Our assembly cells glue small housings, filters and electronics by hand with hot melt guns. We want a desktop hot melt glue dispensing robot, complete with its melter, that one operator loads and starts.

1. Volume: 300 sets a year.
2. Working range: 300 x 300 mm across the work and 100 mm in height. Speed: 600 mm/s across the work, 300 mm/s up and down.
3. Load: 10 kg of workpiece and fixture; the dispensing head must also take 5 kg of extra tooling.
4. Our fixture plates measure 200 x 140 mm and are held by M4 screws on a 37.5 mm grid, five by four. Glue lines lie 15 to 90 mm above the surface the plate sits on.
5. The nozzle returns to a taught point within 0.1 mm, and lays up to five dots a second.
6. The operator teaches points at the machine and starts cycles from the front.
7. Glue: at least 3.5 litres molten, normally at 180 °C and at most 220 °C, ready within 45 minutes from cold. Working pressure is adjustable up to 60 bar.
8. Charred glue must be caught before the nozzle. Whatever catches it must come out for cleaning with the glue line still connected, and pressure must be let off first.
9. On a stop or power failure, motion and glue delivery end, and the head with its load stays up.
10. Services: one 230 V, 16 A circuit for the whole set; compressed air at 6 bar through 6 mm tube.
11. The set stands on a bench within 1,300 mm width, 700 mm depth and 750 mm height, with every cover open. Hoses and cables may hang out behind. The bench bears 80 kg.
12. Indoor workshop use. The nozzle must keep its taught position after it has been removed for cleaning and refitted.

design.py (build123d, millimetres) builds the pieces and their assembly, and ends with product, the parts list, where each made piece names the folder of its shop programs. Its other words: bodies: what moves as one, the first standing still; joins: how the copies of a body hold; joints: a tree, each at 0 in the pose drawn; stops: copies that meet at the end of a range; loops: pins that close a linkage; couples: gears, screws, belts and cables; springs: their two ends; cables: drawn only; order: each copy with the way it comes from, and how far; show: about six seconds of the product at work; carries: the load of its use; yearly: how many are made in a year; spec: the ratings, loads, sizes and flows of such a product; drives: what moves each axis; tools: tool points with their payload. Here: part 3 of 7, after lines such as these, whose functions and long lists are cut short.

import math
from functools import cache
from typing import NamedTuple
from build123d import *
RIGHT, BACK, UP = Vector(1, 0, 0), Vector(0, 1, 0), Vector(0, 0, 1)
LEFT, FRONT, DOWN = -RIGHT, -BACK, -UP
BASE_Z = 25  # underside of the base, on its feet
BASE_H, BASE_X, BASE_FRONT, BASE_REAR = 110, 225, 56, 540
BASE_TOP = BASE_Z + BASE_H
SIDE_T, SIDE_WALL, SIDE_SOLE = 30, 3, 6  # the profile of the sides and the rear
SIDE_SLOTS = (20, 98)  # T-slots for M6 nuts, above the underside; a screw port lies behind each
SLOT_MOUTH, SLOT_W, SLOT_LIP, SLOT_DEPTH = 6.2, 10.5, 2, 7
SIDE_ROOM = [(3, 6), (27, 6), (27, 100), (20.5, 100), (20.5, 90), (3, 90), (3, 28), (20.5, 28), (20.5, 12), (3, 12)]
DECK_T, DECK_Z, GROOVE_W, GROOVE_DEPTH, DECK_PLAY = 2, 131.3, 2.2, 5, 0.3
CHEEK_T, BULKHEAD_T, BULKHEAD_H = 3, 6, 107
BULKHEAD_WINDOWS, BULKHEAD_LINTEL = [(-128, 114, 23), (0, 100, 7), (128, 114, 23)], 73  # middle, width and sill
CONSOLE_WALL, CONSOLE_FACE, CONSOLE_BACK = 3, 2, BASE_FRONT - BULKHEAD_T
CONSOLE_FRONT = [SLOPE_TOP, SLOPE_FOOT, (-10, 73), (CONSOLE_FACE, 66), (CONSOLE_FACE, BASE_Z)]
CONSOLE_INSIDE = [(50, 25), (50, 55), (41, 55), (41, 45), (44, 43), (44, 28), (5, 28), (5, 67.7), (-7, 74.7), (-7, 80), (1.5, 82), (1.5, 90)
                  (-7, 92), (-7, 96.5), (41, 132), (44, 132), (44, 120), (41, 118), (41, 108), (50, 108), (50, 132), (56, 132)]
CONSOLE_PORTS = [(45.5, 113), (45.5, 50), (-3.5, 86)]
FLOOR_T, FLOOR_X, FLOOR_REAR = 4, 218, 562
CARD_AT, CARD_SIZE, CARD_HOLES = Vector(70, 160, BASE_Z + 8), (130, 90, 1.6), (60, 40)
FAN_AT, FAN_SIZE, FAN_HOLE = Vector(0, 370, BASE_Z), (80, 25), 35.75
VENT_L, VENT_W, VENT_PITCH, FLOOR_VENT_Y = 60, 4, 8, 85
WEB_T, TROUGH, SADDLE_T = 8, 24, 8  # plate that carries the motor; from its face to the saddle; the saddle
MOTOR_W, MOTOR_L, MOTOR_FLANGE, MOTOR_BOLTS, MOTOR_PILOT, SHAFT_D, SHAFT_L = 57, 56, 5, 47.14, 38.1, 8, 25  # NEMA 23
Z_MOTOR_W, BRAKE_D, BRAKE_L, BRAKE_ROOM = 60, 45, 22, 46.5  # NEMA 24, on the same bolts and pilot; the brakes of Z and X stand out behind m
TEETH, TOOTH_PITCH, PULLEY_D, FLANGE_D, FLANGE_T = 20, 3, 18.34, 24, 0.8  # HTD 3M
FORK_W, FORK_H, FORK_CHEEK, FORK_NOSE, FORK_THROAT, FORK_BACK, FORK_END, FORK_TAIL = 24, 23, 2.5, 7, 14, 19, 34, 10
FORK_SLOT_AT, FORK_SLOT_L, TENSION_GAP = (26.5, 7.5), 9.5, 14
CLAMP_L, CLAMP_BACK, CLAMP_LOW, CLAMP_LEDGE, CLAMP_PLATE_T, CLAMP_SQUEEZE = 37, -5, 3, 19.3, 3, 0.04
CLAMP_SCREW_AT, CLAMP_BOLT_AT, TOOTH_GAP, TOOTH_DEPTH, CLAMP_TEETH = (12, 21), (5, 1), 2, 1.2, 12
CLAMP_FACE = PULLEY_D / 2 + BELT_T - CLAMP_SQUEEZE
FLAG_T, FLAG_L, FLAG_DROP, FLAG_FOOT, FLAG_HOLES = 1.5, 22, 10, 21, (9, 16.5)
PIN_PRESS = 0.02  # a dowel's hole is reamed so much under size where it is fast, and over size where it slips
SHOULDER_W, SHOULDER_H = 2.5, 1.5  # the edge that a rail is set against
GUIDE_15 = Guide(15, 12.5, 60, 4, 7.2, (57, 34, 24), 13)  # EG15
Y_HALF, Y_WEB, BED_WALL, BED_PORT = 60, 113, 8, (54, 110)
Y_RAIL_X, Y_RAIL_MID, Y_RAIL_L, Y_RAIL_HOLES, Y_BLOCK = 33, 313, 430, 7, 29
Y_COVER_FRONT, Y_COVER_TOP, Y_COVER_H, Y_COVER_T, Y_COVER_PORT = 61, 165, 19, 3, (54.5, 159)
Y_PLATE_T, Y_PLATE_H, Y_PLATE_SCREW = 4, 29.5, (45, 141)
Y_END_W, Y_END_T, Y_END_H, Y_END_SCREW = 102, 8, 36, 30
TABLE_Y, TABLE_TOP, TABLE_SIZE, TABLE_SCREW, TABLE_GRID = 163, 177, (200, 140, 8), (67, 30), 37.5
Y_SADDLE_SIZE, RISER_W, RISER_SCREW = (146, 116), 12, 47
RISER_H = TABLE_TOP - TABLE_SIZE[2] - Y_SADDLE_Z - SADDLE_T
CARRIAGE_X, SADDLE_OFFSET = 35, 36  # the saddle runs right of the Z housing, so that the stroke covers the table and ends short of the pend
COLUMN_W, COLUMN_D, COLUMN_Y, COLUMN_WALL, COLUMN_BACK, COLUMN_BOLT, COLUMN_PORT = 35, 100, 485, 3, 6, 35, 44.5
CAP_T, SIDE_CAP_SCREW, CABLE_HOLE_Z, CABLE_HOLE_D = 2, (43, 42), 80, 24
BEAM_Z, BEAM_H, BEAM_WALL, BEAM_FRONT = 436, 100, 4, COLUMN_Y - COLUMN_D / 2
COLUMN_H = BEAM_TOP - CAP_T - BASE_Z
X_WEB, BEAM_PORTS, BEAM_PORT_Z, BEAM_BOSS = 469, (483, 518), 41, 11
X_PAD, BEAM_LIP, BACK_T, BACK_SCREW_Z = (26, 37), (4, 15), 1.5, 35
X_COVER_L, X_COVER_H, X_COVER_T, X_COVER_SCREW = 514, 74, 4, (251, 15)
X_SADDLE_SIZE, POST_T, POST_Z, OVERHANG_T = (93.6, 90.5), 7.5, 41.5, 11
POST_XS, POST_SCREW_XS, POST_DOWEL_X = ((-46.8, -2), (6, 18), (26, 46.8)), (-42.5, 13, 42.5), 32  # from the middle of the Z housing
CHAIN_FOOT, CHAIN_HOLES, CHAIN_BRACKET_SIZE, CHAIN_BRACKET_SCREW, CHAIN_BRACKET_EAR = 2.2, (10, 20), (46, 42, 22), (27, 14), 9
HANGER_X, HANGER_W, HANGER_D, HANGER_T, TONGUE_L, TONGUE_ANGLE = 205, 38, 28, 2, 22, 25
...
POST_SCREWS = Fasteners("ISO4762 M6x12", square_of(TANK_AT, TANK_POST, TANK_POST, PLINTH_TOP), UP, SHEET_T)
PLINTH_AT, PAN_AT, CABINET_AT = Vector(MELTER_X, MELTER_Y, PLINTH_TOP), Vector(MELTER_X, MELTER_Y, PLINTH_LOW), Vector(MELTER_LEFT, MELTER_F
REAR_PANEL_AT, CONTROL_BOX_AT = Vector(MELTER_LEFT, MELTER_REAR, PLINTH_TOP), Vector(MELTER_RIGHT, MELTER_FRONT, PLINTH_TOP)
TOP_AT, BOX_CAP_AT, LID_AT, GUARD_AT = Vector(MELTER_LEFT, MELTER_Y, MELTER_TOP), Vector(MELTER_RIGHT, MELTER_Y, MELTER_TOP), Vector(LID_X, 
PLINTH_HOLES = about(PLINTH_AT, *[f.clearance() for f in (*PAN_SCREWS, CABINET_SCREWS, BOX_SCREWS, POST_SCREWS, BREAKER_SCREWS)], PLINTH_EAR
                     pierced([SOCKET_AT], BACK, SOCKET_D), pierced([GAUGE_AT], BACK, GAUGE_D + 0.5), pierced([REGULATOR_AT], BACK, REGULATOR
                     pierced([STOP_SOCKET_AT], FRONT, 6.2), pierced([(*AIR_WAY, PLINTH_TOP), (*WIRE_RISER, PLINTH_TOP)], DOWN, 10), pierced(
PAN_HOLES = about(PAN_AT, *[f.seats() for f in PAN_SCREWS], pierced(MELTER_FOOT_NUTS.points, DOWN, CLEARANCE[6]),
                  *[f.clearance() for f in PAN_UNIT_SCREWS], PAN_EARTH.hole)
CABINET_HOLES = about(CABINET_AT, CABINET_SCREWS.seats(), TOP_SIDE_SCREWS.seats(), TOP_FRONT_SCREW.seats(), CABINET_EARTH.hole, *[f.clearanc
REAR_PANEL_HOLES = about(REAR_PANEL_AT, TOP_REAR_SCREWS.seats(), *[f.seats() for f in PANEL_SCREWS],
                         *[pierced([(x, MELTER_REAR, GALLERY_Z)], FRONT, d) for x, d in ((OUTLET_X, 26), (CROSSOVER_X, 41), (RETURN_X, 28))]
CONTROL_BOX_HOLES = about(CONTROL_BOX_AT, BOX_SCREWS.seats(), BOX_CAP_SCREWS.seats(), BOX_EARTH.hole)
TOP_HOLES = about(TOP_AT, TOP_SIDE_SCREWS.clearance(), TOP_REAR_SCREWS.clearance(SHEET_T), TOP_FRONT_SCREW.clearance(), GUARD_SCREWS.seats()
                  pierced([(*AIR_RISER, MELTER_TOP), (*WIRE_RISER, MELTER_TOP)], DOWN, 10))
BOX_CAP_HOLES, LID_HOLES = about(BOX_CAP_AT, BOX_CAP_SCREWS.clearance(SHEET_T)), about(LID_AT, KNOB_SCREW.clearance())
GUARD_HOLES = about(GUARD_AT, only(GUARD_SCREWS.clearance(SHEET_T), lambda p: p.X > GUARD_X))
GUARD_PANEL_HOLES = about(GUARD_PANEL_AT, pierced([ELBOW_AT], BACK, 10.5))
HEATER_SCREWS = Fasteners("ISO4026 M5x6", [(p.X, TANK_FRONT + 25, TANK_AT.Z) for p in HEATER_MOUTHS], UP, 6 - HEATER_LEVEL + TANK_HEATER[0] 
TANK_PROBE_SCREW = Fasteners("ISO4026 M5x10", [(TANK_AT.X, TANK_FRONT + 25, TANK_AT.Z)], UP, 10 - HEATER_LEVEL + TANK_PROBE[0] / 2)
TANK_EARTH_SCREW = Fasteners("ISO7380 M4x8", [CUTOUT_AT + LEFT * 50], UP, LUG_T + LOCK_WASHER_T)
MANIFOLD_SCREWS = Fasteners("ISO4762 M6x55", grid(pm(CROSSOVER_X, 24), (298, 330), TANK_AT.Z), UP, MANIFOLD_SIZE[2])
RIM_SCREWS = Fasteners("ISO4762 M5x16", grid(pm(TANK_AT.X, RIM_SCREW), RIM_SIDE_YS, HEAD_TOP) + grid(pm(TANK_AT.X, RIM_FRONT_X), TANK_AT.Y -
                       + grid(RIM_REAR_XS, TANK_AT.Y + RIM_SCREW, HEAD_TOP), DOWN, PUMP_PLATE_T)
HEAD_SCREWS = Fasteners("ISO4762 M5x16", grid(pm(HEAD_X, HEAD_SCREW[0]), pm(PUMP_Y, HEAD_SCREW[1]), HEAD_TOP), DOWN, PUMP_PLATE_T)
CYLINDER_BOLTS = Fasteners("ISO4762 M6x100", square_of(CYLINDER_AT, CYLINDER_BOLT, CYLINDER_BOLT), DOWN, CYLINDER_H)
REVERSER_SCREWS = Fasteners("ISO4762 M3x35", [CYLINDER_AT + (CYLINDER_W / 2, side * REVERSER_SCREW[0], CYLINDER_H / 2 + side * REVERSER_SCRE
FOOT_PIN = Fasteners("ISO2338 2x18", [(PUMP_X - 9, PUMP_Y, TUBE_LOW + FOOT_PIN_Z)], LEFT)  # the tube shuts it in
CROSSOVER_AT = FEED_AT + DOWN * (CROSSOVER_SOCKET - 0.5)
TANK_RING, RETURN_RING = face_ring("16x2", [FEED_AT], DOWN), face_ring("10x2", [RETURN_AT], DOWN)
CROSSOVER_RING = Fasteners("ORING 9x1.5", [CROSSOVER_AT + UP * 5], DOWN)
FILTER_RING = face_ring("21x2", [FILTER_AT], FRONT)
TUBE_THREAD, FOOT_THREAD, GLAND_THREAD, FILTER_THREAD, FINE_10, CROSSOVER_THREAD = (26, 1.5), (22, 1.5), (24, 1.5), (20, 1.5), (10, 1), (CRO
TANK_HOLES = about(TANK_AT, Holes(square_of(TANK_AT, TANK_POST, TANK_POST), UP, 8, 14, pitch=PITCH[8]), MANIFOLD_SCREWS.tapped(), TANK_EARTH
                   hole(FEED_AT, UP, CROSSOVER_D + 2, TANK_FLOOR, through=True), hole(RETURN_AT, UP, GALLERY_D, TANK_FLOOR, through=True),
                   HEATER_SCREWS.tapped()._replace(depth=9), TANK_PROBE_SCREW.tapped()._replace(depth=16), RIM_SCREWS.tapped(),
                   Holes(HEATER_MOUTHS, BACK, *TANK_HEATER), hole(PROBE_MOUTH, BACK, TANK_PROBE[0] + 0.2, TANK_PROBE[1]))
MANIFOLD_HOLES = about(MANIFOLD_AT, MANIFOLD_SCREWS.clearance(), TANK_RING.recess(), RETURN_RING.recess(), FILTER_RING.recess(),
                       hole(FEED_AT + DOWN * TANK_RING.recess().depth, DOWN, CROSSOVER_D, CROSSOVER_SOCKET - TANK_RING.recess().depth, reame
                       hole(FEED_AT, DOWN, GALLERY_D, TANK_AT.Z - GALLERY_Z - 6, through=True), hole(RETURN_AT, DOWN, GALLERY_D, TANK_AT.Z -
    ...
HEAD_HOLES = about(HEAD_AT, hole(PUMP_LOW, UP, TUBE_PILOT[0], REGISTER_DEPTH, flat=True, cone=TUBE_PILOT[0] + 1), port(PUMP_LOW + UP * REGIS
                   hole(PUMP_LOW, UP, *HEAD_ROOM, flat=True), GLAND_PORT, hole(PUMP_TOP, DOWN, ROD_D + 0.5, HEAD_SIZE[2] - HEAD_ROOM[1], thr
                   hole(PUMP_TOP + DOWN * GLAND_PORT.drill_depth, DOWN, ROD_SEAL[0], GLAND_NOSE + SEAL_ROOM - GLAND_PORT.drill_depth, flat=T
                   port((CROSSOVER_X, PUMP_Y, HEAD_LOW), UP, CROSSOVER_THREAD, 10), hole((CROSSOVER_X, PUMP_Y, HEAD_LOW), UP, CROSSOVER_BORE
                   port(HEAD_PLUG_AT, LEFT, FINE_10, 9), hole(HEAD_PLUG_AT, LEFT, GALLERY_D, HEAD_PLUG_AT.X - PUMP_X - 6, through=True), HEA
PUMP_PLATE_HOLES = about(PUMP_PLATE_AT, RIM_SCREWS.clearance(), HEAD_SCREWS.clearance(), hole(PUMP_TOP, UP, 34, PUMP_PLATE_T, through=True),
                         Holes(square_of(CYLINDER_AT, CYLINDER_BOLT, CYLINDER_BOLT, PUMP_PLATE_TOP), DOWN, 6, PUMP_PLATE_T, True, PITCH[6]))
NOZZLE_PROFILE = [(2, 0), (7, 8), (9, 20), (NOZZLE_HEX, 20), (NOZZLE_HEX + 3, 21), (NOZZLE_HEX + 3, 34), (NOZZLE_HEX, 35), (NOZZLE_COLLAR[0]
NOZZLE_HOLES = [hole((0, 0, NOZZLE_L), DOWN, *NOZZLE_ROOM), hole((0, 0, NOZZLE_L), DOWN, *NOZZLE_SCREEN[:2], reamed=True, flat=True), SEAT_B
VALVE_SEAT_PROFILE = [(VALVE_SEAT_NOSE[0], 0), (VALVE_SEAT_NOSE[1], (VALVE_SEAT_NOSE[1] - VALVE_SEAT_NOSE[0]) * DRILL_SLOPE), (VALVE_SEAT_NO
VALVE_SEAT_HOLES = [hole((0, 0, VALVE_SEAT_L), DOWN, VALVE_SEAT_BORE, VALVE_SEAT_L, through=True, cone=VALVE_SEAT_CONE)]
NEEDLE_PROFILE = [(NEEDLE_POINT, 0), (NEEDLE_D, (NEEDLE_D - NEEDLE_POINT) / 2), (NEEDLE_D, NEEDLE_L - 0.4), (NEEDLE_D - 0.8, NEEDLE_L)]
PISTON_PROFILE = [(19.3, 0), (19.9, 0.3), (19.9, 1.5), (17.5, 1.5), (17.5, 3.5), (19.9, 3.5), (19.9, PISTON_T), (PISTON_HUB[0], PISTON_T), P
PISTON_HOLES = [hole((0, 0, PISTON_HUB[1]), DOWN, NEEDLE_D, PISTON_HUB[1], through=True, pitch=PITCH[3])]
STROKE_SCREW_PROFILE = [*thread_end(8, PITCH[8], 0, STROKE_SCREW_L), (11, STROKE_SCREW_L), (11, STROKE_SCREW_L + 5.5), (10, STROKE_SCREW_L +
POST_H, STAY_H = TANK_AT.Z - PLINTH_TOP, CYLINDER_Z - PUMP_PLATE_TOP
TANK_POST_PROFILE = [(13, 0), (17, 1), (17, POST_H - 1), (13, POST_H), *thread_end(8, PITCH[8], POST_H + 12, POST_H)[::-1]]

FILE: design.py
TANK_POST_HOLES = [hole((0, 0, 0), UP, 6, 13, pitch=PITCH[6])]
STAY_PROFILE = [*thread_end(6, PITCH[6], -PUMP_PLATE_T, 0), (11, 0), (15, 1), (15, STAY_H - 1), (11, STAY_H)]
STAY_HOLES = [hole((0, 0, STAY_H), DOWN, 6, 13, pitch=PITCH[6])]
TUBE_L = HEAD_LOW - TUBE_LOW
TUBE_NECK = TUBE_L + TUBE_PILOT[1]
TUBE_PROFILE = [(TUBE_D - 1, 0), (TUBE_D + 6, 1.5), (TUBE_D + 6, TUBE_L - 1.5), (TUBE_D - 1, TUBE_L), (TUBE_PILOT[0] - GUIDE_PLAY, TUBE_L), (TUBE_PILOT[0] - GUIDE_PLAY, TUBE_NECK),
                *thread_end(*TUBE_THREAD, TUBE_NECK + THREAD_L, TUBE_NECK)[::-1]]
TUBE_HOLES = [port((0, 0, 0), UP, FOOT_THREAD, THREAD_L, flat=True), hole((0, 0, TUBE_NECK + THREAD_L), DOWN, PUMP_BORE, TUBE_NECK + THREAD_L, through=True, reamed=True, cone=PUMP_BORE + 1.5, taper=SEAL_TAPER)]
FOOT_PROFILE = [(19, -10), (20, -9.5), (20, -6), (26, -6), (32, -4.5), (32, -1.5), (26, 0), *thread_end(*FOOT_THREAD, 10, 0)[::-1], (17.5, 10), (17.5, FOOT_TOP)]
FOOT_HOLES = [hole((0, 0, FOOT_TOP), DOWN, FOOT_BORE, FOOT_TOP + 10, through=True), hole((0, 0, FOOT_TOP), DOWN, FOOT_CAGE, FOOT_TOP - FOOT_SEAT, flat=True),
              hole((8.75, 0, FOOT_PIN_Z), LEFT, FOOT_PIN.d - PIN_PRESS, 17.5, through=True, reamed=True)]
PISTON_D, RUNNING_D = PUMP_BORE - PISTON_PLAY, ROD_D - GUIDE_PLAY
ROD_PROFILE = [(PUMP_BORE - 1.5, 0), (PISTON_D, 1), (PISTON_D, GROOVE_Z), (PISTON_GROOVE[0], GROOVE_Z), (PISTON_GROOVE[0], GROOVE_Z + PISTON_GROOVE[1]), (PISTON_D, GROOVE_Z + PISTON_GROOVE[1]),
               (PISTON_D, PISTON_LAND), (RUNNING_D, PISTON_LAND + 2.5), (RUNNING_D, ROD_L - 2), (ROD_D - 1.5, ROD_L), *thread_end(10, PITCH[10], ROD_L + THREAD_L, ROD_L)[::-1]]
ROD_HOLES = [port((0, 0, 0), UP, FINE_10, SEAT_L + 2), hole((0, 0, 0), UP, 9, CAGE_DEPTH), hole((ROD_D / 2, 0, CAGE_PORT), LEFT, PISTON_BORE, ROD_D, through=True)]
SEAT_PROFILE = [(11, -3), (15, -2), (15, -0.8), (12, 0), *thread_end(*FINE_10, SEAT_L, 0)[::-1]]
SEAT_HOLES = [hole((0, 0, SEAT_L), DOWN, PISTON_BORE, SEAT_L + 3, through=True)]
GLAND_PROFILE = [(ROD_SEAL[0] - 0.6, -GLAND_NOSE), (ROD_SEAL[0] - GUIDE_PLAY, 0.3 - GLAND_NOSE), (ROD_SEAL[0] - GUIDE_PLAY, -GLAND_THREAD_L), *thread_end(*GLAND_THREAD, -GLAND_THREAD_L, 0), (26, 0), (32, 1.5), (32, GLAND_H - 1.5), (26, GLAND_H)]
GLAND_HOLES = [hole((0, 0, -GLAND_NOSE), UP, ROD_D, GLAND_NOSE + GLAND_H, through=True, reamed=True, cone=ROD_D + 1)]
CROSSOVER_L = HEAD_LOW + 10 - CROSSOVER_AT.Z
CROSSOVER_PROFILE = [(11, 0), (11.9, 1), (11.9, 4), (9.6, 4), (9.6, 6), (11.9, 6), (11.9, 14), (CROSSOVER_D, 14.5), (CROSSOVER_D, CROSSOVER_L - 0.7), (10.6, CROSSOVER_L)]
FILTER_PLUG_PROFILE = [(SPIGOT_D - 1, SPIGOT_ZS[0]), (SPIGOT_D, SPIGOT_ZS[0] + 0.5), (SPIGOT_D, SPIGOT_ZS[1]), *thread_end(*FILTER_THREAD, SPIGOT_ZS[1], 0),
                       (FILTER_HEX - 1, 0), (FILTER_HEX + 6, 2), (FILTER_HEX + 6, FILTER_HEAD - 2), (FILTER_HEX - 1, FILTER_HEAD)]
HEXAGONS = {"nozzle": NOZZLE_HEX, "tank post": TANK_POST_HEX, "stay": CYLINDER_POST_HEX, "tube": TUBE_D, "foot": 27, "seat": 12, "gland": 27, "filter plug": FILTER_HEX}  # bar, across flats


# ================================================================ base
def side_section():
    """The profile of the base's sides and rear: x runs inward from the outer face, y up."""
    with BuildSketch() as section:
        Rectangle(SIDE_T, BASE_H, align=(Align.MIN, Align.MIN))
        fillet(section.vertices().group_by(Axis.X)[0], 1)
        Polygon(*SIDE_ROOM, align=None, mode=Mode.SUBTRACT)
        with Locations(*[Location((0, z)) for z in SIDE_SLOTS], Location((SIDE_T / 2, BASE_H), -90)):
            Rectangle(SLOT_LIP, SLOT_MOUTH, align=(Align.MIN, Align.CENTER), mode=Mode.SUBTRACT)
            with Locations(((SLOT_LIP + SLOT_DEPTH) / 2, 0)):
                Rectangle(SLOT_DEPTH - SLOT_LIP, SLOT_W, mode=Mode.SUBTRACT)
        with Locations((SIDE_T, DECK_Z - BASE_Z)):
            Rectangle(GROOVE_DEPTH, GROOVE_W, align=(Align.MAX, Align.MIN), mode=Mode.SUBTRACT)
        for z, reach, angle in zip(SIDE_SLOTS, (6, 9.7), (0, -45)):
            with Locations((SIDE_T / 2, z)):
                add(screw_channel(5, reach, angle), mode=Mode.SUBTRACT)
    return section.sketch


def base_side(side):
    with BuildPart() as part:
        extrude(Plane((0, 0, 0), LEFT * side, BACK * side) * side_section(), BASE_REAR - BASE_FRONT, dir=BACK)
        drill(SIDE_HOLES[side])
    return part.part


def make_left_side():
    return base_side(-1)


def make_right_side():
    return base_side(1)


def make_base_rear():
    with BuildPart() as part:
        extrude(Plane((0, 0, 0), FRONT, LEFT) * side_section(), REAR_X, both=True)
        for middle, size, radius, depth in REAR_WINDOWS:
            window(Plane((middle[0], 0, middle[1]), LEFT, BACK), size, radius, depth)
        drill(REAR_HOLES)
    return part.part


def make_rear_cap():
    with BuildPart() as part:
        with BuildSketch(Plane.YZ):
            RectangleRounded(SIDE_T, BASE_H, 1, align=(Align.MIN, Align.MIN))
        extrude(amount=CHEEK_T)
        drill(REAR_CAP_HOLES)
    return part.part


def console_outline(back):
    with BuildSketch() as outline:
        Polygon(*[(y, z - BASE_Z) for y, z in [(BASE_FRONT, BASE_TOP), *CONSOLE_FRONT, *back]], align=None)
        fillet([v for v in outline.vertices() if (v.X, round(v.Y + BASE_Z, 3)) in CONSOLE_FRONT[:3]], 3)
    return outline.sketch


def console_section():
    with BuildSketch() as section:
        add(console_outline(CONSOLE_INSIDE))
        for y, z in CONSOLE_PORTS:
            with Locations((y, z - BASE_Z)):
                add(screw_channel(4, 5.5, 180 * (y > 0)), mode=Mode.SUBTRACT)
    return section.sketch


def make_console():
    with BuildPart() as part:
        extrude(Plane.YZ * console_section(), BASE_X, both=True)
        for middle, size, radius, depth in CONSOLE_WINDOWS:
            window(Plane((middle[0], CONSOLE_FACE, middle[1]), RIGHT, FRONT), size, radius, depth)
        drill(CONSOLE_HOLES)
    return part.part


def make_cheek():
    with BuildPart() as part:
        extrude(Plane.YZ * console_outline([(BASE_FRONT, BASE_Z)]), CHEEK_T, dir=RIGHT)
        drill(CHEEK_HOLES)
    return part.part


def make_bulkhead():
    with BuildPart() as part:
        with BuildSketch(Plane.XZ):
            Rectangle(2 * BASE_X, BULKHEAD_H, align=(Align.CENTER, Align.MIN))
            for x, width, sill in BULKHEAD_WINDOWS:
                with Locations((x, (sill + BULKHEAD_LINTEL) / 2)):
                    RectangleRounded(width, BULKHEAD_LINTEL - sill, 8, mode=Mode.SUBTRACT)
        extrude(amount=-BULKHEAD_T)
        drill(BULKHEAD_HOLES)
    return part.part


def make_deck():
    """Slides into the grooves of side and bed, and is shut in between the console and the groove of the rear."""
    with BuildPart() as part:
        with BuildSketch():
            RectangleRounded(DECK_XS[1] - DECK_XS[0], BASE_REAR + GROOVE_DEPTH - BASE_FRONT - DECK_PLAY, 1, align=(Align.CENTER, Align.MIN))
        extrude(amount=DECK_T)
        drill(DECK_HOLES)
    return part.part


def make_floor():
    with BuildPart() as part:
        with BuildSketch():
            RectangleRounded(2 * FLOOR_X, FLOOR_REAR - CONSOLE_BACK, 4, align=(Align.CENTER, Align.MIN))
            with Locations((0, FAN_AT.Y - FLOOR_AT.Y)):
                with GridLocations(0, VENT_PITCH, 1, 8):
                    SlotOverall(VENT_L, VENT_W, mode=Mode.SUBTRACT)
            with Locations((0, FLOOR_VENT_Y - FLOOR_AT.Y)):
                with GridLocations(VENT_L + 15, VENT_PITCH, 3, 4):
                    SlotOverall(VENT_L, VENT_W, mode=Mode.SUBTRACT)
        extrude(amount=FLOOR_T)
        drill(FLOOR_HOLES)
    return part.part


def make_motion_card():
    with BuildPart() as part:
        with BuildSketch():
            Rectangle(*CARD_SIZE[:2])
            with GridLocations(2 * CARD_HOLES[0], 2 * CARD_HOLES[1], 2, 2):
                Circle(1.6, mode=Mode.SUBTRACT)
        extrude(amount=CARD_SIZE[2])
    return part.part

# ================================================================ belt drive
FORK_OUTLINE = [(-FORK_NOSE, 0), (FORK_END, 0), (FORK_END, FORK_TAIL), (FORK_BACK, FORK_TAIL), (FORK_BACK, FORK_H), (-FORK_NOSE, FORK_H),
                (-FORK_NOSE, FORK_H - FORK_CHEEK), (FORK_THROAT + 1, FORK_H - FORK_CHEEK), (FORK_THROAT + 1, FORK_CHEEK), (-FORK_NOSE, FORK_CHEEK)]
FORK_ROOT = 4.2


def fork_outline():
    with BuildSketch() as outline:
        Polygon(*FORK_OUTLINE, align=None)
        fillet([v for v in outline.vertices() if v.X == FORK_THROAT + 1 or (v.X, v.Y) == (FORK_BACK, FORK_TAIL)], FORK_ROOT)
    return outline.sketch


def make_idler_fork():
    with BuildPart() as part:
        extrude(Plane.XZ * fork_outline(), FORK_W / 2, both=True)
        window(Plane.XY.offset(FORK_H), (FORK_SLOT_L, CLEARANCE[4]), CLEARANCE[4] / 2, FORK_H, [(FORK_SLOT_AT[0], y) for y in pm(0, FORK_SLOT_AT[1])])
        drill(FORK_HOLES)
    return part.part


def make_belt_clamp():
    """Its grooves take six teeth of each of the belt's two ends; the plate presses the belt's back against them."""
    with BuildPart() as part:
        with BuildSketch(Plane.YZ):
            Polygon((CLAMP_BACK, CLAMP_LOW), (PULLEY_D / 2, CLAMP_LOW), (PULLEY_D / 2, CLAMP_LEDGE), (CLAMP_FACE, CLAMP_LEDGE), (CLAMP_FACE, TROUGH), (CLAMP_BACK, TROUGH), align=None)
        extrude(amount=CLAMP_L / 2, both=True)
        with BuildSketch(Plane.XZ.offset(-PULLEY_D / 2)):
            with Locations((0, CLAMP_LEDGE - 9)):
                with GridLocations(TOOTH_PITCH, 0, CLAMP_TEETH, 1):
                    SlotOverall(18, TOOTH_GAP, rotation=90)
        extrude(amount=TOOTH_DEPTH, mode=Mode.SUBTRACT)
        drill(CLAMP_HOLES)
    return part.part


def make_clamp_plate():
    with BuildPart() as part:
        with BuildSketch(Plane.XZ.offset(-CLAMP_FACE)):
            with Locations((0, (CLAMP_LOW + TROUGH) / 2)):
                RectangleRounded(CLAMP_L, TROUGH - CLAMP_LOW - 0.2, 1)
        extrude(amount=-CLAMP_PLATE_T)
        drill(CLAMP_PLATE_HOLES)
    return part.part


def make_home_flag():
    with BuildPart() as part:
        bend = -1.5 * FLAG_T
        block((0, FLAG_T), (-FLAG_FOOT, bend), (0, SADDLE_T))
        flange((FLAG_T, bend, 0), (FLAG_T, bend, SADDLE_T), BACK, RIGHT, FLAG_L - 2 * FLAG_T, FLAG_T, ears=(FLAG_DROP, 0))
        drill(FLAG_SCREW_HOLES)
    return part.part


# ================================================================ Y axis
def bed_section():
    with BuildSketch() as section:
        with Locations((0, -WEB_T)):
            Rectangle(2 * Y_HALF, BASE_TOP - Y_WEB + WEB_T, align=(Align.CENTER, Align.MIN))
        Rectangle(2 * (Y_HALF - BED_WALL), BASE_TOP - Y_WEB, align=(Align.CENTER, Align.MIN), mode=Mode.SUBTRACT)
        with Locations(*[(x, DECK_Z - Y_WEB + GROOVE_W / 2) for x in pm(0, Y_HALF - GROOVE_DEPTH / 2)]):
            Rectangle(GROOVE_DEPTH, GROOVE_W, mode=Mode.SUBTRACT)
        with Locations(*[(x, BED_PORT[1] - Y_WEB) for x in pm(0, BED_PORT[0])]):
            add(screw_channel(5, 6, -90), mode=Mode.SUBTRACT)
    return section.sketch


Y_SHOULDERS = [(s * (Y_RAIL_X + GUIDE_15.width / 2), s * (Y_RAIL_X + GUIDE_15.width / 2 + SHOULDER_W)) for s in SIDES]
Y_SHOULDER_YS = pm(Y_RAIL_MID - BASE_FRONT, Y_RAIL_L / 2)


def make_y_bed():
    with BuildPart() as part:
        extrude(Plane.XZ * bed_section(), BASE_REAR - BASE_FRONT, dir=BACK)
        for xs in Y_SHOULDERS:
            block(xs, Y_SHOULDER_YS, (0, SHOULDER_H))
        drill(BED_HOLES)
    return part.part


def make_y_end_block():
    with BuildPart() as part:
        with BuildSketch(Plane.XZ):
            Rectangle(Y_END_W, Y_END_H, align=(Align.CENTER, Align.MIN))
        extrude(amount=-Y_END_T)
        drill(Y_END_HOLES)
    return part.part


def make_y_end_plate():
    with BuildPart() as part:
        with BuildSketch(Plane.XZ):
            RectangleRounded(2 * Y_HALF, Y_PLATE_H, 2, align=(Align.CENTER, Align.MAX))
        extrude(amount=Y_PLATE_T)
        drill(Y_PLATE_HOLES)
    return part.part


def y_cover_section():
    with BuildSketch() as section:
        Rectangle(2 * Y_HALF, Y_COVER_H, align=(Align.CENTER, Align.MAX))
        fillet(section.vertices().group_by(Axis.Y)[-1], 2)
        with Locations((0, -Y_COVER_T)):
            Rectangle(2 * (Y_HALF - Y_COVER_T), Y_COVER_H, align=(Align.CENTER, Align.MAX), mode=Mode.SUBTRACT)
        for side in SIDES:
            with Locations((side * Y_COVER_PORT[0], Y_COVER_PORT[1] - Y_COVER_TOP)):
                RectangleRounded(7.5, 7.5, 1)
                add(screw_channel(3, 5.5, -90 - 45 * side), mode=Mode.SUBTRACT)
    return section.sketch


def make_y_cover():
    with BuildPart() as part:
        extrude(Plane.XZ * y_cover_section(), BASE_REAR - Y_COVER_FRONT, dir=BACK)
        drill(Y_COVER_HOLES)
    return part.part


def make_y_saddle():
    with BuildPart() as part:
        with BuildSketch():
            Rectangle(*Y_SADDLE_SIZE)
        extrude(amount=SADDLE_T)
        drill(Y_SADDLE_HOLES)
    return part.part


def make_table_riser():
    with BuildPart() as part:
        with BuildSketch():
            Rectangle(RISER_W, Y_SADDLE_SIZE[1])
        extrude(amount=RISER_H)
        drill(RISER_HOLES)
    return part.part


def make_table():
    with BuildPart() as part:
        with BuildSketch():
            RectangleRounded(*TABLE_SIZE[:2], 2)
        extrude(amount=TABLE_SIZE[2])
        window(Plane.XY.offset(TABLE_SLOT_DEPTH), TABLE_SLOT, TABLE_SLOT[1] / 2, TABLE_SLOT_DEPTH, [(TABLE_SCREW[0], 0)])
        drill(TABLE_HOLES)
    return part.part


# ================================================================ columns and X axis
def column_section():
    """x runs outward from the face that is bolted to base and beam."""
    with BuildSketch() as section:
        Rectangle(COLUMN_W, COLUMN_D, align=(Align.MIN, Align.CENTER))
        fillet(section.vertices().group_by(Axis.X)[-1], 2)
        with Locations((COLUMN_MID - BASE_X, 0)):
            RectangleRounded(COLUMN_W - COLUMN_BACK - COLUMN_WALL, COLUMN_D - 2 * COLUMN_WALL, 1, mode=Mode.SUBTRACT)
        for side in SIDES:
            with Locations((COLUMN_MID - BASE_X, side * COLUMN_PORT)):
                RectangleRounded(8, 7.5, 1)
                add(screw_channel(4, 4.5, -90 * side), mode=Mode.SUBTRACT)
    return section.sketch


def column(side):
    with BuildPart() as part:
        extrude(Plane.XY.rotated((0, 0, 90 - 90 * side)) * column_section(), COLUMN_H, dir=UP)
        drill(COLUMN_HOLES[side])
    return part.part


def make_left_column():
    return column(-1)


def make_right_column():
    return column(1)


def column_cap(holes):
    with BuildPart() as part:
        with BuildSketch():
            RectangleRounded(COLUMN_W, COLUMN_D, 2, align=(Align.MIN, Align.CENTER))
        extrude(amount=CAP_T)
        drill(holes)
    return part.part


def make_column_cap():
    return column_cap(COLUMN_CAP_HOLES)


def make_cable_cap():
    return column_cap(COLUMN_CAP_HOLES + GROMMET_HOLE)


def make_side_cap():
    with BuildPart() as part:
        with BuildSketch(Plane.YZ):
            RectangleRounded(COLUMN_D - 4, BEAM_H - 2 * CAP_T, 2)
        extrude(amount=CAP_T)
        drill(SIDE_CAP_HOLES)
    return part.part


def beam_section(stock=0):
    """x runs back from the front, y up from the middle; stock: what the rail seats have on them as extruded."""
    web, inside, seat = X_WEB - BEAM_FRONT, BEAM_H / 2 - BEAM_WALL, X_RAIL_Y - BEAM_FRONT
    with BuildSketch() as section:
        with Locations((0, inside)):
            Rectangle(COLUMN_D, BEAM_WALL, align=(Align.MIN, Align.MIN))
        fillet(section.vertices().group_by(Axis.Y)[-1], 1)
        with Locations((web, 0)):
            Rectangle(WEB_T, inside, align=(Align.MIN, Align.MIN))
        Polygon((web, X_PAD[0]), (web, X_PAD[1] + SHOULDER_W), (seat - SHOULDER_H, X_PAD[1] + SHOULDER_W), (seat - SHOULDER_H, X_PAD[1]), (seat - stock, X_PAD[1]), (seat - stock, X_PAD[0]), align=None)
        with Locations((COLUMN_D - BACK_T, inside)):
            Rectangle(*BEAM_LIP, align=(Align.MAX, Align.MAX))
        with Locations(*[(y - BEAM_FRONT, BEAM_PORT_Z) for y in BEAM_PORTS]):
            RectangleRounded(BEAM_BOSS + 2, BEAM_BOSS, 0.5)
            add(screw_channel(6, BEAM_BOSS / 2 + 0.5, -90), mode=Mode.SUBTRACT)
        mirror(about=Plane.XZ)
    return section.sketch


def make_beam():
    with BuildPart() as part:
        extrude(Plane.YZ * beam_section(), BASE_X, both=True)
        drill(BEAM_HOLES)
    return part.part


def cover_section(width, t):
    """A strip with its two front edges bevelled; y runs from its front to its back."""
    with BuildSketch() as section:
        Rectangle(width, t, align=(Align.CENTER, Align.MIN))
        chamfer(section.vertices().group_by(Axis.Y)[0], t - 1)
    return section.sketch


def make_x_cover():
    with BuildPart() as part:
        extrude(Plane((0, -X_COVER_T, 0), UP, LEFT) * cover_section(X_COVER_H, X_COVER_T), X_COVER_L / 2, both=True)
        drill(X_COVER_HOLES)
    return part.part


def make_beam_back():
    with BuildPart() as part:
        with BuildSketch(Plane.XZ):
            RectangleRounded(2 * BASE_X - 1, BEAM_H - 2 * BEAM_WALL - 0.6, 1)
        extrude(amount=BACK_T)
        drill(BACK_HOLES)
    return part.part


POST_HEIGHT = X_SADDLE_Y - SADDLE_T - Z_BACK


def make_x_saddle():
    """Six posts reach through the slots above and below the cover, and carry the Z housing; the left two overhang, and pass before the column."""
    with BuildPart() as part:
        with BuildSketch(Plane.XZ):
            Rectangle(*X_SADDLE_SIZE)
        extrude(amount=SADDLE_T)
        with BuildSketch(Plane.XZ.offset(SADDLE_T)):
            for x0, x1 in POST_XS:
                with Locations(*[((x0 + x1) / 2 - SADDLE_OFFSET, z) for z in pm(0, POST_Z)]):
                    Rectangle(x1 - x0, POST_T)
        extrude(amount=POST_HEIGHT)
        block((-X_SADDLE_SIZE[0], -X_SADDLE_SIZE[0] / 2), (0, OVERHANG_T - SADDLE_T - POST_HEIGHT), pm(0, X_SADDLE_SIZE[1]), Mode.SUBTRACT)
        drill(X_SADDLE_HOLES)
    return part.part


def make_hanger():
    with BuildPart() as part:
        block(pm(0, HANGER_W / 2), (0, HANGER_D), (-HANGER_T, 0))
        flange((-HANGER_W / 2, 0, 0), (HANGER_W / 2, 0, 0), FRONT, UP, TONGUE_L, HANGER_T, angle=TONGUE_ANGLE)
        drill(HANGER_HOLES)
    return part.part


def make_chain_bracket():
    width, depth, height = CHAIN_BRACKET_SIZE
    with BuildPart() as part:
        block(pm(0, width / 2), (2 * CAP_T, depth), (0, CAP_T))
        flange((-width / 2, 2 * CAP_T, 0), (width / 2, 2 * CAP_T, 0), FRONT, DOWN, height - 2 * CAP_T, CAP_T, ears=(CHAIN_BRACKET_EAR, CHAIN_BRACKET_EAR))
        boss(BRAKE_ROOM, CAP_T, BRAKE_WAY - CHAIN_BRACKET_AT, BACK, Mode.SUBTRACT)
        drill(CHAIN_BRACKET_HOLES)
    return part.part


# ================================================================ Z axis
Z_SHOULDER = (Z_RAIL_X + GUIDE_15.width / 2, Z_RAIL_X + GUIDE_15.width / 2 + SHOULDER_W)
Z_SHOULDER_ZS = (Z_RAIL_MID - Z_RAIL_L / 2 - Z_LOW, Z_MOTOR - MOTOR_W / 2 - Z_LOW)


def housing_section():
    with BuildSketch() as section:
        Rectangle(2 * Z_HALF, WEB_T, align=(Align.CENTER, Align.MIN))
        with Locations(*[(x, (Z_FRONT + Z_REAR) / 2 - Z_WEB) for x in pm(0, Z_HALF - Z_WALL / 2)]):
            Rectangle(Z_WALL, Z_REAR - Z_FRONT)
    return section.sketch


def make_z_housing():
    with BuildPart() as part:
        extrude(housing_section(), Z_HIGH - Z_LOW)
        block(Z_SHOULDER, (-SHOULDER_H, 0), Z_SHOULDER_ZS)
        drill(HOUSING_HOLES)
    return part.part


def z_cap_outline(rear):
    step, depth = Z_FRONT - Z_COVER_Y, rear - Z_COVER_Y
    with BuildSketch() as outline:
        Polygon((-Z_COVER_HALF, 0), (Z_COVER_HALF, 0), (Z_HALF, step), (Z_HALF, depth), (-Z_HALF, depth), (-Z_HALF, step), align=None)
    return outline.sketch


def z_cap(rear, outward, holes):
    """Closes one end of the housing; its lug takes the cover's screws."""
    with BuildPart() as part:
        extrude(z_cap_outline(rear), Z_CAP_T, dir=outward)
        block(pm(0, Z_LUG[0] / 2), (Z_COVER_T, Z_COVER_T + Z_LUG[1]), (0, -outward.Z * Z_LUG[2]))
        drill(holes)
    return part.part


def make_z_top_cap():
    return z_cap(BOX_REAR, UP, Z_TOP_HOLES)


def make_z_bottom_cap():
    return z_cap(Z_REAR, DOWN, Z_BOTTOM_HOLES)


def make_z_cover():
    with BuildPart() as part:
        extrude(cover_section(2 * Z_COVER_HALF, Z_COVER_T), Z_HIGH - Z_LOW)
        drill(Z_COVER_HOLES)
    return part.part


def box_section():
    depth = BOX_REAR - Z_REAR
    with BuildSketch() as section:
        Rectangle(2 * Z_HALF, depth, align=(Align.CENTER, Align.MIN))
        Rectangle(2 * (Z_HALF - BOX_WALL), depth - BOX_WALL, align=(Align.CENTER, Align.MIN), mode=Mode.SUBTRACT)
        with Locations(*[(x, y) for x in pm(0, Z_HALF) for y in BOX_GROOVES]):
            Rectangle(1.6, 6, mode=Mode.SUBTRACT)
        for p in BOX_TOP_SCREWS.points:
            with Locations((p.X - BOX_AT.X, p.Y - BOX_AT.Y)):
                Rectangle(*BOX_BOSS)
                add(screw_channel(3, BOX_BOSS[0] / 2 + 0.5, 180 * (p.X > BOX_AT.X)), mode=Mode.SUBTRACT)
    return section.sketch


def make_motor_box():
    with BuildPart() as part:
        extrude(box_section(), Z_HIGH - BOX_LOW)
        drill(BOX_HOLES)
    return part.part


def make_motor_box_floor():
    with BuildPart() as part:
        with BuildSketch():
            RectangleRounded(2 * Z_HALF, BOX_REAR - Z_REAR, 1, align=(Align.CENTER, Align.MIN))
        extrude(amount=-CAP_T)
        drill(BOX_FLOOR_HOLES)
    return part.part


def make_z_saddle():
    """Its wings pass either side of the cover."""
    with BuildPart() as part:
        with BuildSketch(Plane.XZ):
            Rectangle(*Z_SADDLE_SIZE)
        extrude(amount=SADDLE_T)
        with BuildSketch(Plane.XZ.offset(SADDLE_T)):
            with GridLocations(Z_SADDLE_SIZE[0] - WING_W, 0, 2, 1):
                Rectangle(WING_W, Z_SADDLE_SIZE[1])
        extrude(amount=WING_H)
        drill(Z_SADDLE_HOLES)
    return part.part


def make_z_plate():
    with BuildPart() as part:
        with BuildSketch(Plane.XZ):
            RectangleRounded(*Z_PLATE_SIZE[:2], 3, align=(Align.CENTER, Align.MAX))
        extrude(amount=Z_PLATE_SIZE[2])
        drill(Z_PLATE_HOLES)
    return part.part


def make_spring_arm():
    """Hangs below the saddle, so that the spring is long and still pulls at the top of the stroke."""
    with BuildPart() as part:
        with BuildSketch(Plane.XZ):
            with Locations((0, -ARM_END)):
                RectangleRounded(ARM_W, ARM_SCREW_ZS[1] - SPRING_ENDS[0] + 2 * ARM_END, 2, align=(Align.CENTER, Align.MIN))
        extrude(amount=ARM_T)
        drill(ARM_HOLES)
    return part.part


def coil(outer, wire, length):
    with BuildPart() as part:
        with BuildSketch():
            Circle(outer / 2)
            Circle(outer / 2 - wire, mode=Mode.SUBTRACT)
        extrude(amount=length)
    return part.part


def make_z_spring():
    return coil(SPRING_D, SPRING_WIRE, SPRING_FITTED)


# ================================================================ dispensing valve
def make_valve_bracket():
    with BuildPart() as part:
        with BuildSketch(Plane.XZ):
            RectangleRounded(BRACKET_SIZE[0], BRACKET_SIZE[2], 2, align=(Align.CENTER, Align.MIN))
        extrude(amount=BRACKET_SIZE[1])
        window(Plane((BRACKET_SLOT_AT.X, 0, BRACKET_SLOT_AT.Z), UP, BACK), BRACKET_SLOT, BRACKET_SLOT[1] / 2, BRACKET_SIZE[1])
        drill(BRACKET_HOLES)
    return part.part


def make_heat_barrier():
    with BuildPart() as part:
        with BuildSketch(Plane.XZ):
            RectangleRounded(BLOCK_W, BLOCK_H, 1, align=(Align.CENTER, Align.MIN))
        extrude(amount=-BARRIER_T)
        drill(BARRIER_HOLES)
    return part.part


def square_block(width, height, holes):
    with BuildPart() as part:
        with BuildSketch():
            Rectangle(width, width)
        extrude(amount=height)
        drill(holes)
    return part.part


def make_heater_block():
    """Takes the hose, the heater and the sensor, and leads glue and air to the valve body."""
    return square_block(BLOCK_W, BLOCK_H, BLOCK_HOLES)


def make_air_block():
    """Keeps the heat from the air tube."""
    return square_block(BLOCK_W, AIR_BLOCK_H, AIR_BLOCK_HOLES)


def make_valve_body():
    """Glue chamber below, air cylinder above, a seal for each and a weep hole between them."""
    return square_block(BODY_W, BODY_H, BODY_HOLES)


def make_air_cap():
    """Holds the closing spring and the stroke screw; its room is vented."""
    return square_block(BODY_W, AIR_CAP_H, AIR_CAP_HOLES)


def make_seat_plate():
    return square_block(BODY_W, -SEAT_PLATE_T, SEAT_PLATE_HOLES)


def make_solenoid_spacer():
    with BuildPart() as part:
        with BuildSketch(Plane.XZ):
            Rectangle(SPACER_SIZE[0], SPACER_SIZE[2])
        extrude(amount=SPACER_SIZE[1])
        drill(SPACER_HOLES)
    return part.part


def turned(profile, holes=(), flats=0):
    """A turned piece; from hexagon bar, if it has flats."""
    with BuildPart() as part:
        turn(profile)
        if flats:
            hexagon(flats, profile[-1][1] - profile[0][1], (0, 0, profile[0][1]), mode=Mode.INTERSECT)
        drill(holes)
    return part.part


def make_nozzle():
    return turned(NOZZLE_PROFILE, NOZZLE_HOLES, HEXAGONS["nozzle"])


def make_valve_seat():
    """Hardened, and pressed into the brass nozzle; the needle shuts on its cone."""
    return turned(VALVE_SEAT_PROFILE, VALVE_SEAT_HOLES)


def make_needle():
    return turned(NEEDLE_PROFILE)


def make_needle_piston():
    return turned(PISTON_PROFILE, PISTON_HOLES)


def make_stroke_screw():
    return turned(STROKE_SCREW_PROFILE)


CLOSING_FITTED = AIR_BORE_DEPTH + SPRING_ROOM - PISTON_GAP - PISTON_T


def make_closing_spring():
    return coil(*CLOSING_SPRING, CLOSING_FITTED)


# ================================================================ melter cabinet
MELTER_W, MELTER_D, CABINET_W, WALL_H = MELTER_RIGHT - MELTER_LEFT, MELTER_REAR - MELTER_FRONT, PARTITION - MELTER_LEFT, WALL_TOP - PLINTH_TOP
BEND = 2 * SHEET_T  # from the outer face to where a bend begins
CAP_YS = (-MELTER_D / 2 - SHEET_T - 0.3, MELTER_D / 2 + SHEET_T)


def vents(plane, columns, rows):
    with BuildSketch(plane) as slots:
        with GridLocations(VENT_L + 10, VENT_PITCH, columns, rows):
            SlotOverall(VENT_L, VENT_W)
    extrude(slots.sketch, -SHEET_T, mode=Mode.SUBTRACT)

def make_plinth():
    with BuildPart() as part:
        tray(pm(0, MELTER_W / 2), pm(0, MELTER_D / 2), PLINTH_TOP - PLINTH_LOW, (FRONT, BACK, LEFT, RIGHT))
        window(Plane(BREAKER_AT - PLINTH_AT, RIGHT, FRONT), BREAKER_CUT, 1, SHEET_T)
        window(Plane(MELTER_INLET_AT - PLINTH_AT, UP, BACK), MELTER_INLET_CUT, 2, SHEET_T)
        vents(Plane(Vector(SINK_AT.X + 30, MELTER_REAR, 100) - PLINTH_AT, LEFT, BACK), 1, 6)
        drill(PLINTH_HOLES)
    return part.part


def make_plinth_pan():
    half_x, half_y = MELTER_W / 2 - SHEET_T - BEND, MELTER_D / 2 - SHEET_T - 0.5
    with BuildPart() as part:
        block(pm(0, half_x), pm(0, half_y), (0, SHEET_T))
        for side in SIDES:
            flange((side * half_x, -half_y, SHEET_T), (side * half_x, half_y, SHEET_T), RIGHT * side, UP, TAB_W - BEND)
        vents(Plane((SINK_AT.X - PAN_AT.X + 30, -90, SHEET_T)), 2, 3)
        drill(PAN_HOLES)
    return part.part


def make_tank_cabinet():
    corner = CABINET_R + SHEET_T
    tab_x, tab_z = TOP_TAB_SCREW[0] - CABINET_AT.X, CAP_INSIDE - CABINET_AT.Z - BEND
    with BuildPart() as part:
        block((corner, CABINET_W - corner), (0, SHEET_T), (0, WALL_H))
        for x, wall, out, depth in ((corner, SHEET_T, LEFT, MELTER_D), (CABINET_W - corner, CABINET_W - SHEET_T, RIGHT, MELTER_D - PARTITION_SHORT)):
            flange((x, SHEET_T, 0), (x, SHEET_T, WALL_H), out, BACK, depth - corner, r=CABINET_R, ears=(-BEND, 0))
            block((wall, wall + out.X * SHEET_T), (corner, TAB_START - 2), (0, BEND))
            flange((wall, TAB_START, BEND), (wall, depth, BEND), DOWN, -out, TAB_W - BEND)
        block(pm(tab_x, TOP_TAB[0] / 2), (0, SHEET_T), (tab_z, WALL_H), Mode.SUBTRACT)
        for x in pm(tab_x, (TOP_TAB[0] + BEND) / 2):  # bend reliefs
            block(pm(x, BEND / 2), (0, SHEET_T), (tab_z - BEND, WALL_H), Mode.SUBTRACT)
        flange(*grid(pm(tab_x, TOP_TAB[0] / 2), SHEET_T, tab_z), UP, BACK, TOP_TAB[1] - BEND)
        drill(CABINET_HOLES)
    return part.part


def make_rear_panel():
    low = BEND + 0.5
    with BuildPart() as part:
        block((SHEET_T + BEND, CABINET_W - SHEET_T - BEND), (-SHEET_T, 0), (low, WALL_H))
        for x, out, width in ((SHEET_T + BEND, LEFT, TAB_W), (CABINET_W - SHEET_T - BEND, RIGHT, TAB_W + PARTITION_SHORT)):
            flange((x, -SHEET_T, low), (x, -SHEET_T, WALL_H), out, FRONT, width - BEND)
        vents(Plane((CABINET_W / 2, 0, WALL_H - 50), LEFT, BACK), 3, 5)
        block(pm(DRIP_AT.X - REAR_PANEL_AT.X, DRIP_SIZE[0] / 2 + 1), (-SHEET_T, 0), (0, DRIP_SIZE[2] + 1), Mode.SUBTRACT)
        drill(REAR_PANEL_HOLES)
    return part.part


def make_drip_tray():
    """Slides in under filter, hose port and drain valve."""
    with BuildPart() as part:
        tray(pm(0, DRIP_SIZE[0] / 2), pm(0, DRIP_SIZE[1] / 2), DRIP_SIZE[2], (FRONT, BACK, LEFT, RIGHT))
    return part.part


def make_cabinet_top():
    with BuildPart() as part:
        tray((-SHEET_T, CABINET_W - 0.3), CAP_YS, SKIRT_H, (FRONT, BACK, LEFT))
        for x, y, *size in (FILL_OPENING, PUMP_OPENING):
            window(Plane((x - TOP_AT.X, y - TOP_AT.Y, 0)), size, 10, SHEET_T)
        drill(TOP_HOLES)
    return part.part


CONTROL_W = MELTER_RIGHT - PARTITION - 0.5


def make_control_box():
    with BuildPart() as part:
        block((-SHEET_T, 0), (BEND, MELTER_D - BEND), (BEND, WALL_H))
        for y, out in ((BEND, FRONT), (MELTER_D - BEND, BACK)):
            flange((-SHEET_T, y, BEND), (-SHEET_T, y, WALL_H), out, LEFT, CONTROL_W - BEND, ears=(BEND, 0))
        flange((-SHEET_T, 2 * BEND, BEND), (-SHEET_T, MELTER_D - 2 * BEND, BEND), DOWN, LEFT, TAB_W - BEND)
        window(Plane.XZ, (CONTROLLER_CUT, CONTROLLER_CUT), 0.5, SHEET_T, [(CONTROLLER_X - MELTER_RIGHT, z - PLINTH_TOP) for z in CONTROLLER_ZS])
        vents(Plane((0, 170, 150), BACK, RIGHT), 2, 6)
        drill(CONTROL_BOX_HOLES)
    return part.part


def make_control_cap():
    with BuildPart() as part:
        tray((-CONTROL_W - 0.3, SHEET_T), CAP_YS, SKIRT_H, (FRONT, BACK, RIGHT))
        drill(BOX_CAP_HOLES)
    return part.part


def make_lid():
    with BuildPart() as part:
        tray(pm(0, LID_SIZE[0] / 2), pm(0, LID_SIZE[1] / 2), LID_SIZE[2], (FRONT, BACK, LEFT, RIGHT))
        drill(LID_HOLES)
    return part.part


def make_guard_half():
    """One side of the pump guard, with its foot and half of the roof."""
    half, depth, top = GUARD_SIZE[0] / 2, GUARD_SIZE[1] / 2 - SHEET_T, GUARD_SIZE[2] - GUARD_R
    with BuildPart() as part:
        block((half - SHEET_T, half), pm(0, depth), (BEND, top))
        flange((half - SHEET_T, -depth, top), (half - SHEET_T, depth, top), UP, LEFT, half - GUARD_R, r=GUARD_R - SHEET_T)
        flange((half, -depth, BEND), (half, depth, BEND), DOWN, RIGHT, GUARD_FOOT - BEND)
        drill(GUARD_HOLES)
    return part.part


def make_guard_panel():
    with BuildPart() as part:
        with BuildSketch(Plane.XZ) as outline:
            Rectangle(GUARD_SIZE[0], GUARD_SIZE[2], align=(Align.CENTER, Align.MIN))
            fillet(outline.vertices().group_by(Axis.Y)[-1], GUARD_R)
            with Locations((0, GUARD_SLOT_TOP - GUARD_SLOT_PITCH * (GUARD_SLOTS - 1) / 2)):
                with GridLocations(2 * GUARD_SLOT_X, GUARD_SLOT_PITCH, 2, GUARD_SLOTS):
                    SlotOverall(*GUARD_SLOT, mode=Mode.SUBTRACT)
        extrude(amount=-SHEET_T)
        drill(GUARD_PANEL_HOLES)
    return part.part


# ================================================================ tank, manifold and pump
def rounded_block(size, radius, z, height, draft, middle=(0, 0)):
    """A rounded block from z that narrows by its draft, upward or downward."""
    with BuildPart() as part:
        with BuildSketch(Plane((*middle, z), RIGHT, UP * math.copysign(1, height))):
            RectangleRounded(*size, radius)
        extrude(amount=abs(height), taper=draft)
    return part.part


def tank_outside(stock=0):
    """Drawn from the rim; stock: what rim and bottom have on them as cast."""
    grown = stock * math.tan(math.radians(TANK_DRAFT[0]))
    return rounded_block([TANK_W + 2 * grown] * 2, TANK_R + grown, TANK_H + stock, -TANK_H - 2 * stock, TANK_DRAFT[0])


def tank_room(stock=0):
    """The walls thicken toward the finned floor."""
    grown = stock * math.tan(math.radians(TANK_DRAFT[1]))
    with BuildPart() as room:
        add(rounded_block([TANK_W - 2 * (TANK_WALL - grown)] * 2, TANK_R - TANK_WALL + grown, TANK_H + stock, TANK_FLOOR - TANK_H - stock, TANK_DRAFT[1]))
        for x in row(0, FIN_PITCH, FINS):
            add(rounded_block(FIN_SIZE[:2], FIN_SIZE[0] / 2 - 0.5, TANK_FLOOR, FIN_SIZE[2], FIN_DRAFT, (x, FIN_Y)), mode=Mode.SUBTRACT)
        fillet(room.edges().group_by(Axis.Z)[0], 4)
    return room.part


def make_tank():
    with BuildPart() as part:
        add(tank_outside())
        add(tank_room(), mode=Mode.SUBTRACT)
        drill(TANK_HOLES)
    return part.part


def make_tank_post():
    return turned(TANK_POST_PROFILE, TANK_POST_HOLES, HEXAGONS["tank post"])


def make_manifold():
    """Glue comes down through the filter to the gallery, and leaves by the hose, or by the relief valve back to the tank. The drain valve lets the pressure off filter and hose."""
    with BuildPart() as part:
        with BuildSketch():
            Rectangle(*MANIFOLD_SIZE[:2])
        extrude(amount=MANIFOLD_SIZE[2])
        drill(MANIFOLD_HOLES)
    return part.part


def make_filter_plug():
    return turned(FILTER_PLUG_PROFILE, (), HEXAGONS["filter plug"])


def make_pump_plate():
    """Covers the tank, bedded on sealant all round the level rim, so that glue can rise only into the fill opening."""
    with BuildPart() as part:
        with BuildSketch():
            RectangleRounded(TANK_W, TANK_W, TANK_R)
            with Locations((FILL_OPENING[0] - TANK_AT.X, FILL_OPENING[1] - TANK_AT.Y)):
                RectangleRounded(*FILL_OPENING[2:], 10, mode=Mode.SUBTRACT)
        extrude(amount=PUMP_PLATE_T)
        drill(PUMP_PLATE_HOLES)
    return part.part


def make_pump_head():
    with BuildPart() as part:
        with BuildSketch():
            Rectangle(*HEAD_SIZE[:2])
        extrude(amount=HEAD_SIZE[2])
        drill(HEAD_HOLES)
    return part.part


def make_pump_tube():
    return turned(TUBE_PROFILE, TUBE_HOLES, HEXAGONS["tube"])


def make_foot_valve():
    return turned(FOOT_PROFILE, FOOT_HOLES, HEXAGONS["foot"])


def make_pump_rod():
    """Rod and piston in one; the rod has half the piston's area, so both strokes deliver."""
    with BuildPart() as part:
        turn(ROD_PROFILE)
        turn([(0, ROD_L + THREAD_L - 3), (3.5, ROD_L + THREAD_L)], Mode.SUBTRACT)  # centre hole
        drill(ROD_HOLES)
    return part.part


def make_piston_seat():
    return turned(SEAT_PROFILE, SEAT_HOLES, HEXAGONS["seat"])


def make_gland():
    return turned(GLAND_PROFILE, GLAND_HOLES, HEXAGONS["gland"])


def make_crossover():
    return turned(CROSSOVER_PROFILE, [hole((0, 0, 0), UP, CROSSOVER_BORE, CROSSOVER_L, through=True)])


def make_cylinder_stay():
    return turned(STAY_PROFILE, STAY_HOLES, HEXAGONS["stay"])


# ================================================================ standard parts
def screw_shank(d, length):
    return [(0.78 * d, -length), (d, -length + 0.11 * d)]


def make_cap_screw(d, length):
    with BuildPart() as part:
        turn([*screw_shank(d, length), (d, 0), (CAP_HEAD[d], 0), (CAP_HEAD[d], d)])
        hexagon(KEY[d], 0.55 * d, (0, 0, d), DOWN, Mode.SUBTRACT)
    return part.part


def make_button_screw(d, length):
    with BuildPart() as part:
        with BuildSketch(Plane.XZ):
            with BuildLine():
                rim = Polyline((0.4 * d, 0.55 * d), (0, 0.55 * d), (0, -length), *[(a / 2, z) for a, z in screw_shank(d, length)], (d / 2, 0), (0.95 * d, 0), (0.95 * d, 0.08 * d))
                RadiusArc(rim @ 0, rim @ 1, d)
            make_face()
        revolve(axis=Axis.Z)
        hexagon(KEY[d] - (0.5 if d < 5 else 1), 0.33 * d, (0, 0, 0.55 * d), DOWN, Mode.SUBTRACT)
    return part.part


def make_sunk_screw(d, length):
    with BuildPart() as part:
        turn([*screw_shank(d, length), (d, -0.62 * d), (2.24 * d, 0)])
        hexagon(KEY[d] - (0.5 if d < 5 else 1), 0.4 * d, way=DOWN, mode=Mode.SUBTRACT)
    return part.part


def make_set_screw(d, length):
    with BuildPart() as part:
        turn([*screw_shank(d, length), (d, 0)])
        hexagon(d / 2, d / 2, way=DOWN, mode=Mode.SUBTRACT)
    return part.part


def make_nut(d, flats=0, height=0):
    flats, height = (flats, height) if flats else NUT[d]
    return turned([(flats, 0), (1.16 * flats, 0.05 * flats), (1.16 * flats, height - 0.05 * flats), (flats, height)], [hole((0, 0, 0), UP, d, height, through=True)], flats)


def make_hex_bolt(d, length):
    flats = NUT[d][0]
    return turned([*screw_shank(d, length), (d, 0), (flats, 0), (1.16 * flats, 0.1 * d), (1.16 * flats, 0.6 * d), (flats, 0.7 * d)], (), flats)


JACK_POST = (5, 2.85)  # its hexagon and height, and its 4-40 thread


def make_jack_post(d, length):
    size, bore = JACK_POST
    return turned([*screw_shank(d, length), (d, 0), (1.16 * size, 0), (1.16 * size, size)], [hole((0, 0, size), DOWN, bore, 4, flat=True)], size)


def make_clinch_stud(d, length):
    return turned([(d, 0), (d, length - 0.12 * d), (0.78 * d, length)])


def make_clinch_nut(d, _=0):
    shank, body, height = CLINCH[d]
    return turned([(shank, -0.9), (shank, 0), (body, 0), (body, height)], [hole((0, 0, -1), UP, d, height + 1, through=True)])


def make_standoff(d, length):
    return coil(CLINCH[d][0], (CLINCH[d][0] - d) / 2, length)


def make_dowel(d, length):
    return turned([(0.8 * d, 0), (d, 0.1 * d), (d, length - 0.1 * d), (0.8 * d, length)])


def make_o_ring(bore, cord):
    with BuildPart() as part:
        Torus((bore + cord) / 2, cord / 2)
    return part.part


def make_ball(d):
    with BuildPart() as part:
        Sphere(d / 2)
    return part.part


STANDARD = {"ISO4762": make_cap_screw, "ISO7380": make_button_screw, "ISO10642": make_sunk_screw, "ISO4026": make_set_screw, "ISO4017": make_hex_bolt, "JACKPOST": make_jack_post,
            "ISO4032": lambda d, _: make_nut(d), "STUD": make_clinch_stud, "CLINCH": make_clinch_nut, "STANDOFF": make_standoff, "ISO2338": make_dowel, "ORING": make_o_ring}

@cache
def standard(size):
    like = next(f for f in Fasteners.every if f.size == size)
    return STANDARD[size.split()[0]](like.d, like.length)


def places(size):
    return [facing(p, -f.way) for f in Fasteners.every if f.size == size for p in f.moved(-f.grip)]


def slab(size, radius, z, height, at=(0, 0), mode=Mode.ADD):
    """A rounded rectangle from z, upward or downward."""
    with BuildSketch(Plane((*at, z))) as outline:
        RectangleRounded(*size, radius)
    extrude(outline.sketch, height, dir=UP, mode=mode)


def bores(xs, ys, z, way, d, depth):
    """Plain holes of a bought part."""
    return Holes(grid(xs, ys, z), way, d, depth, True)
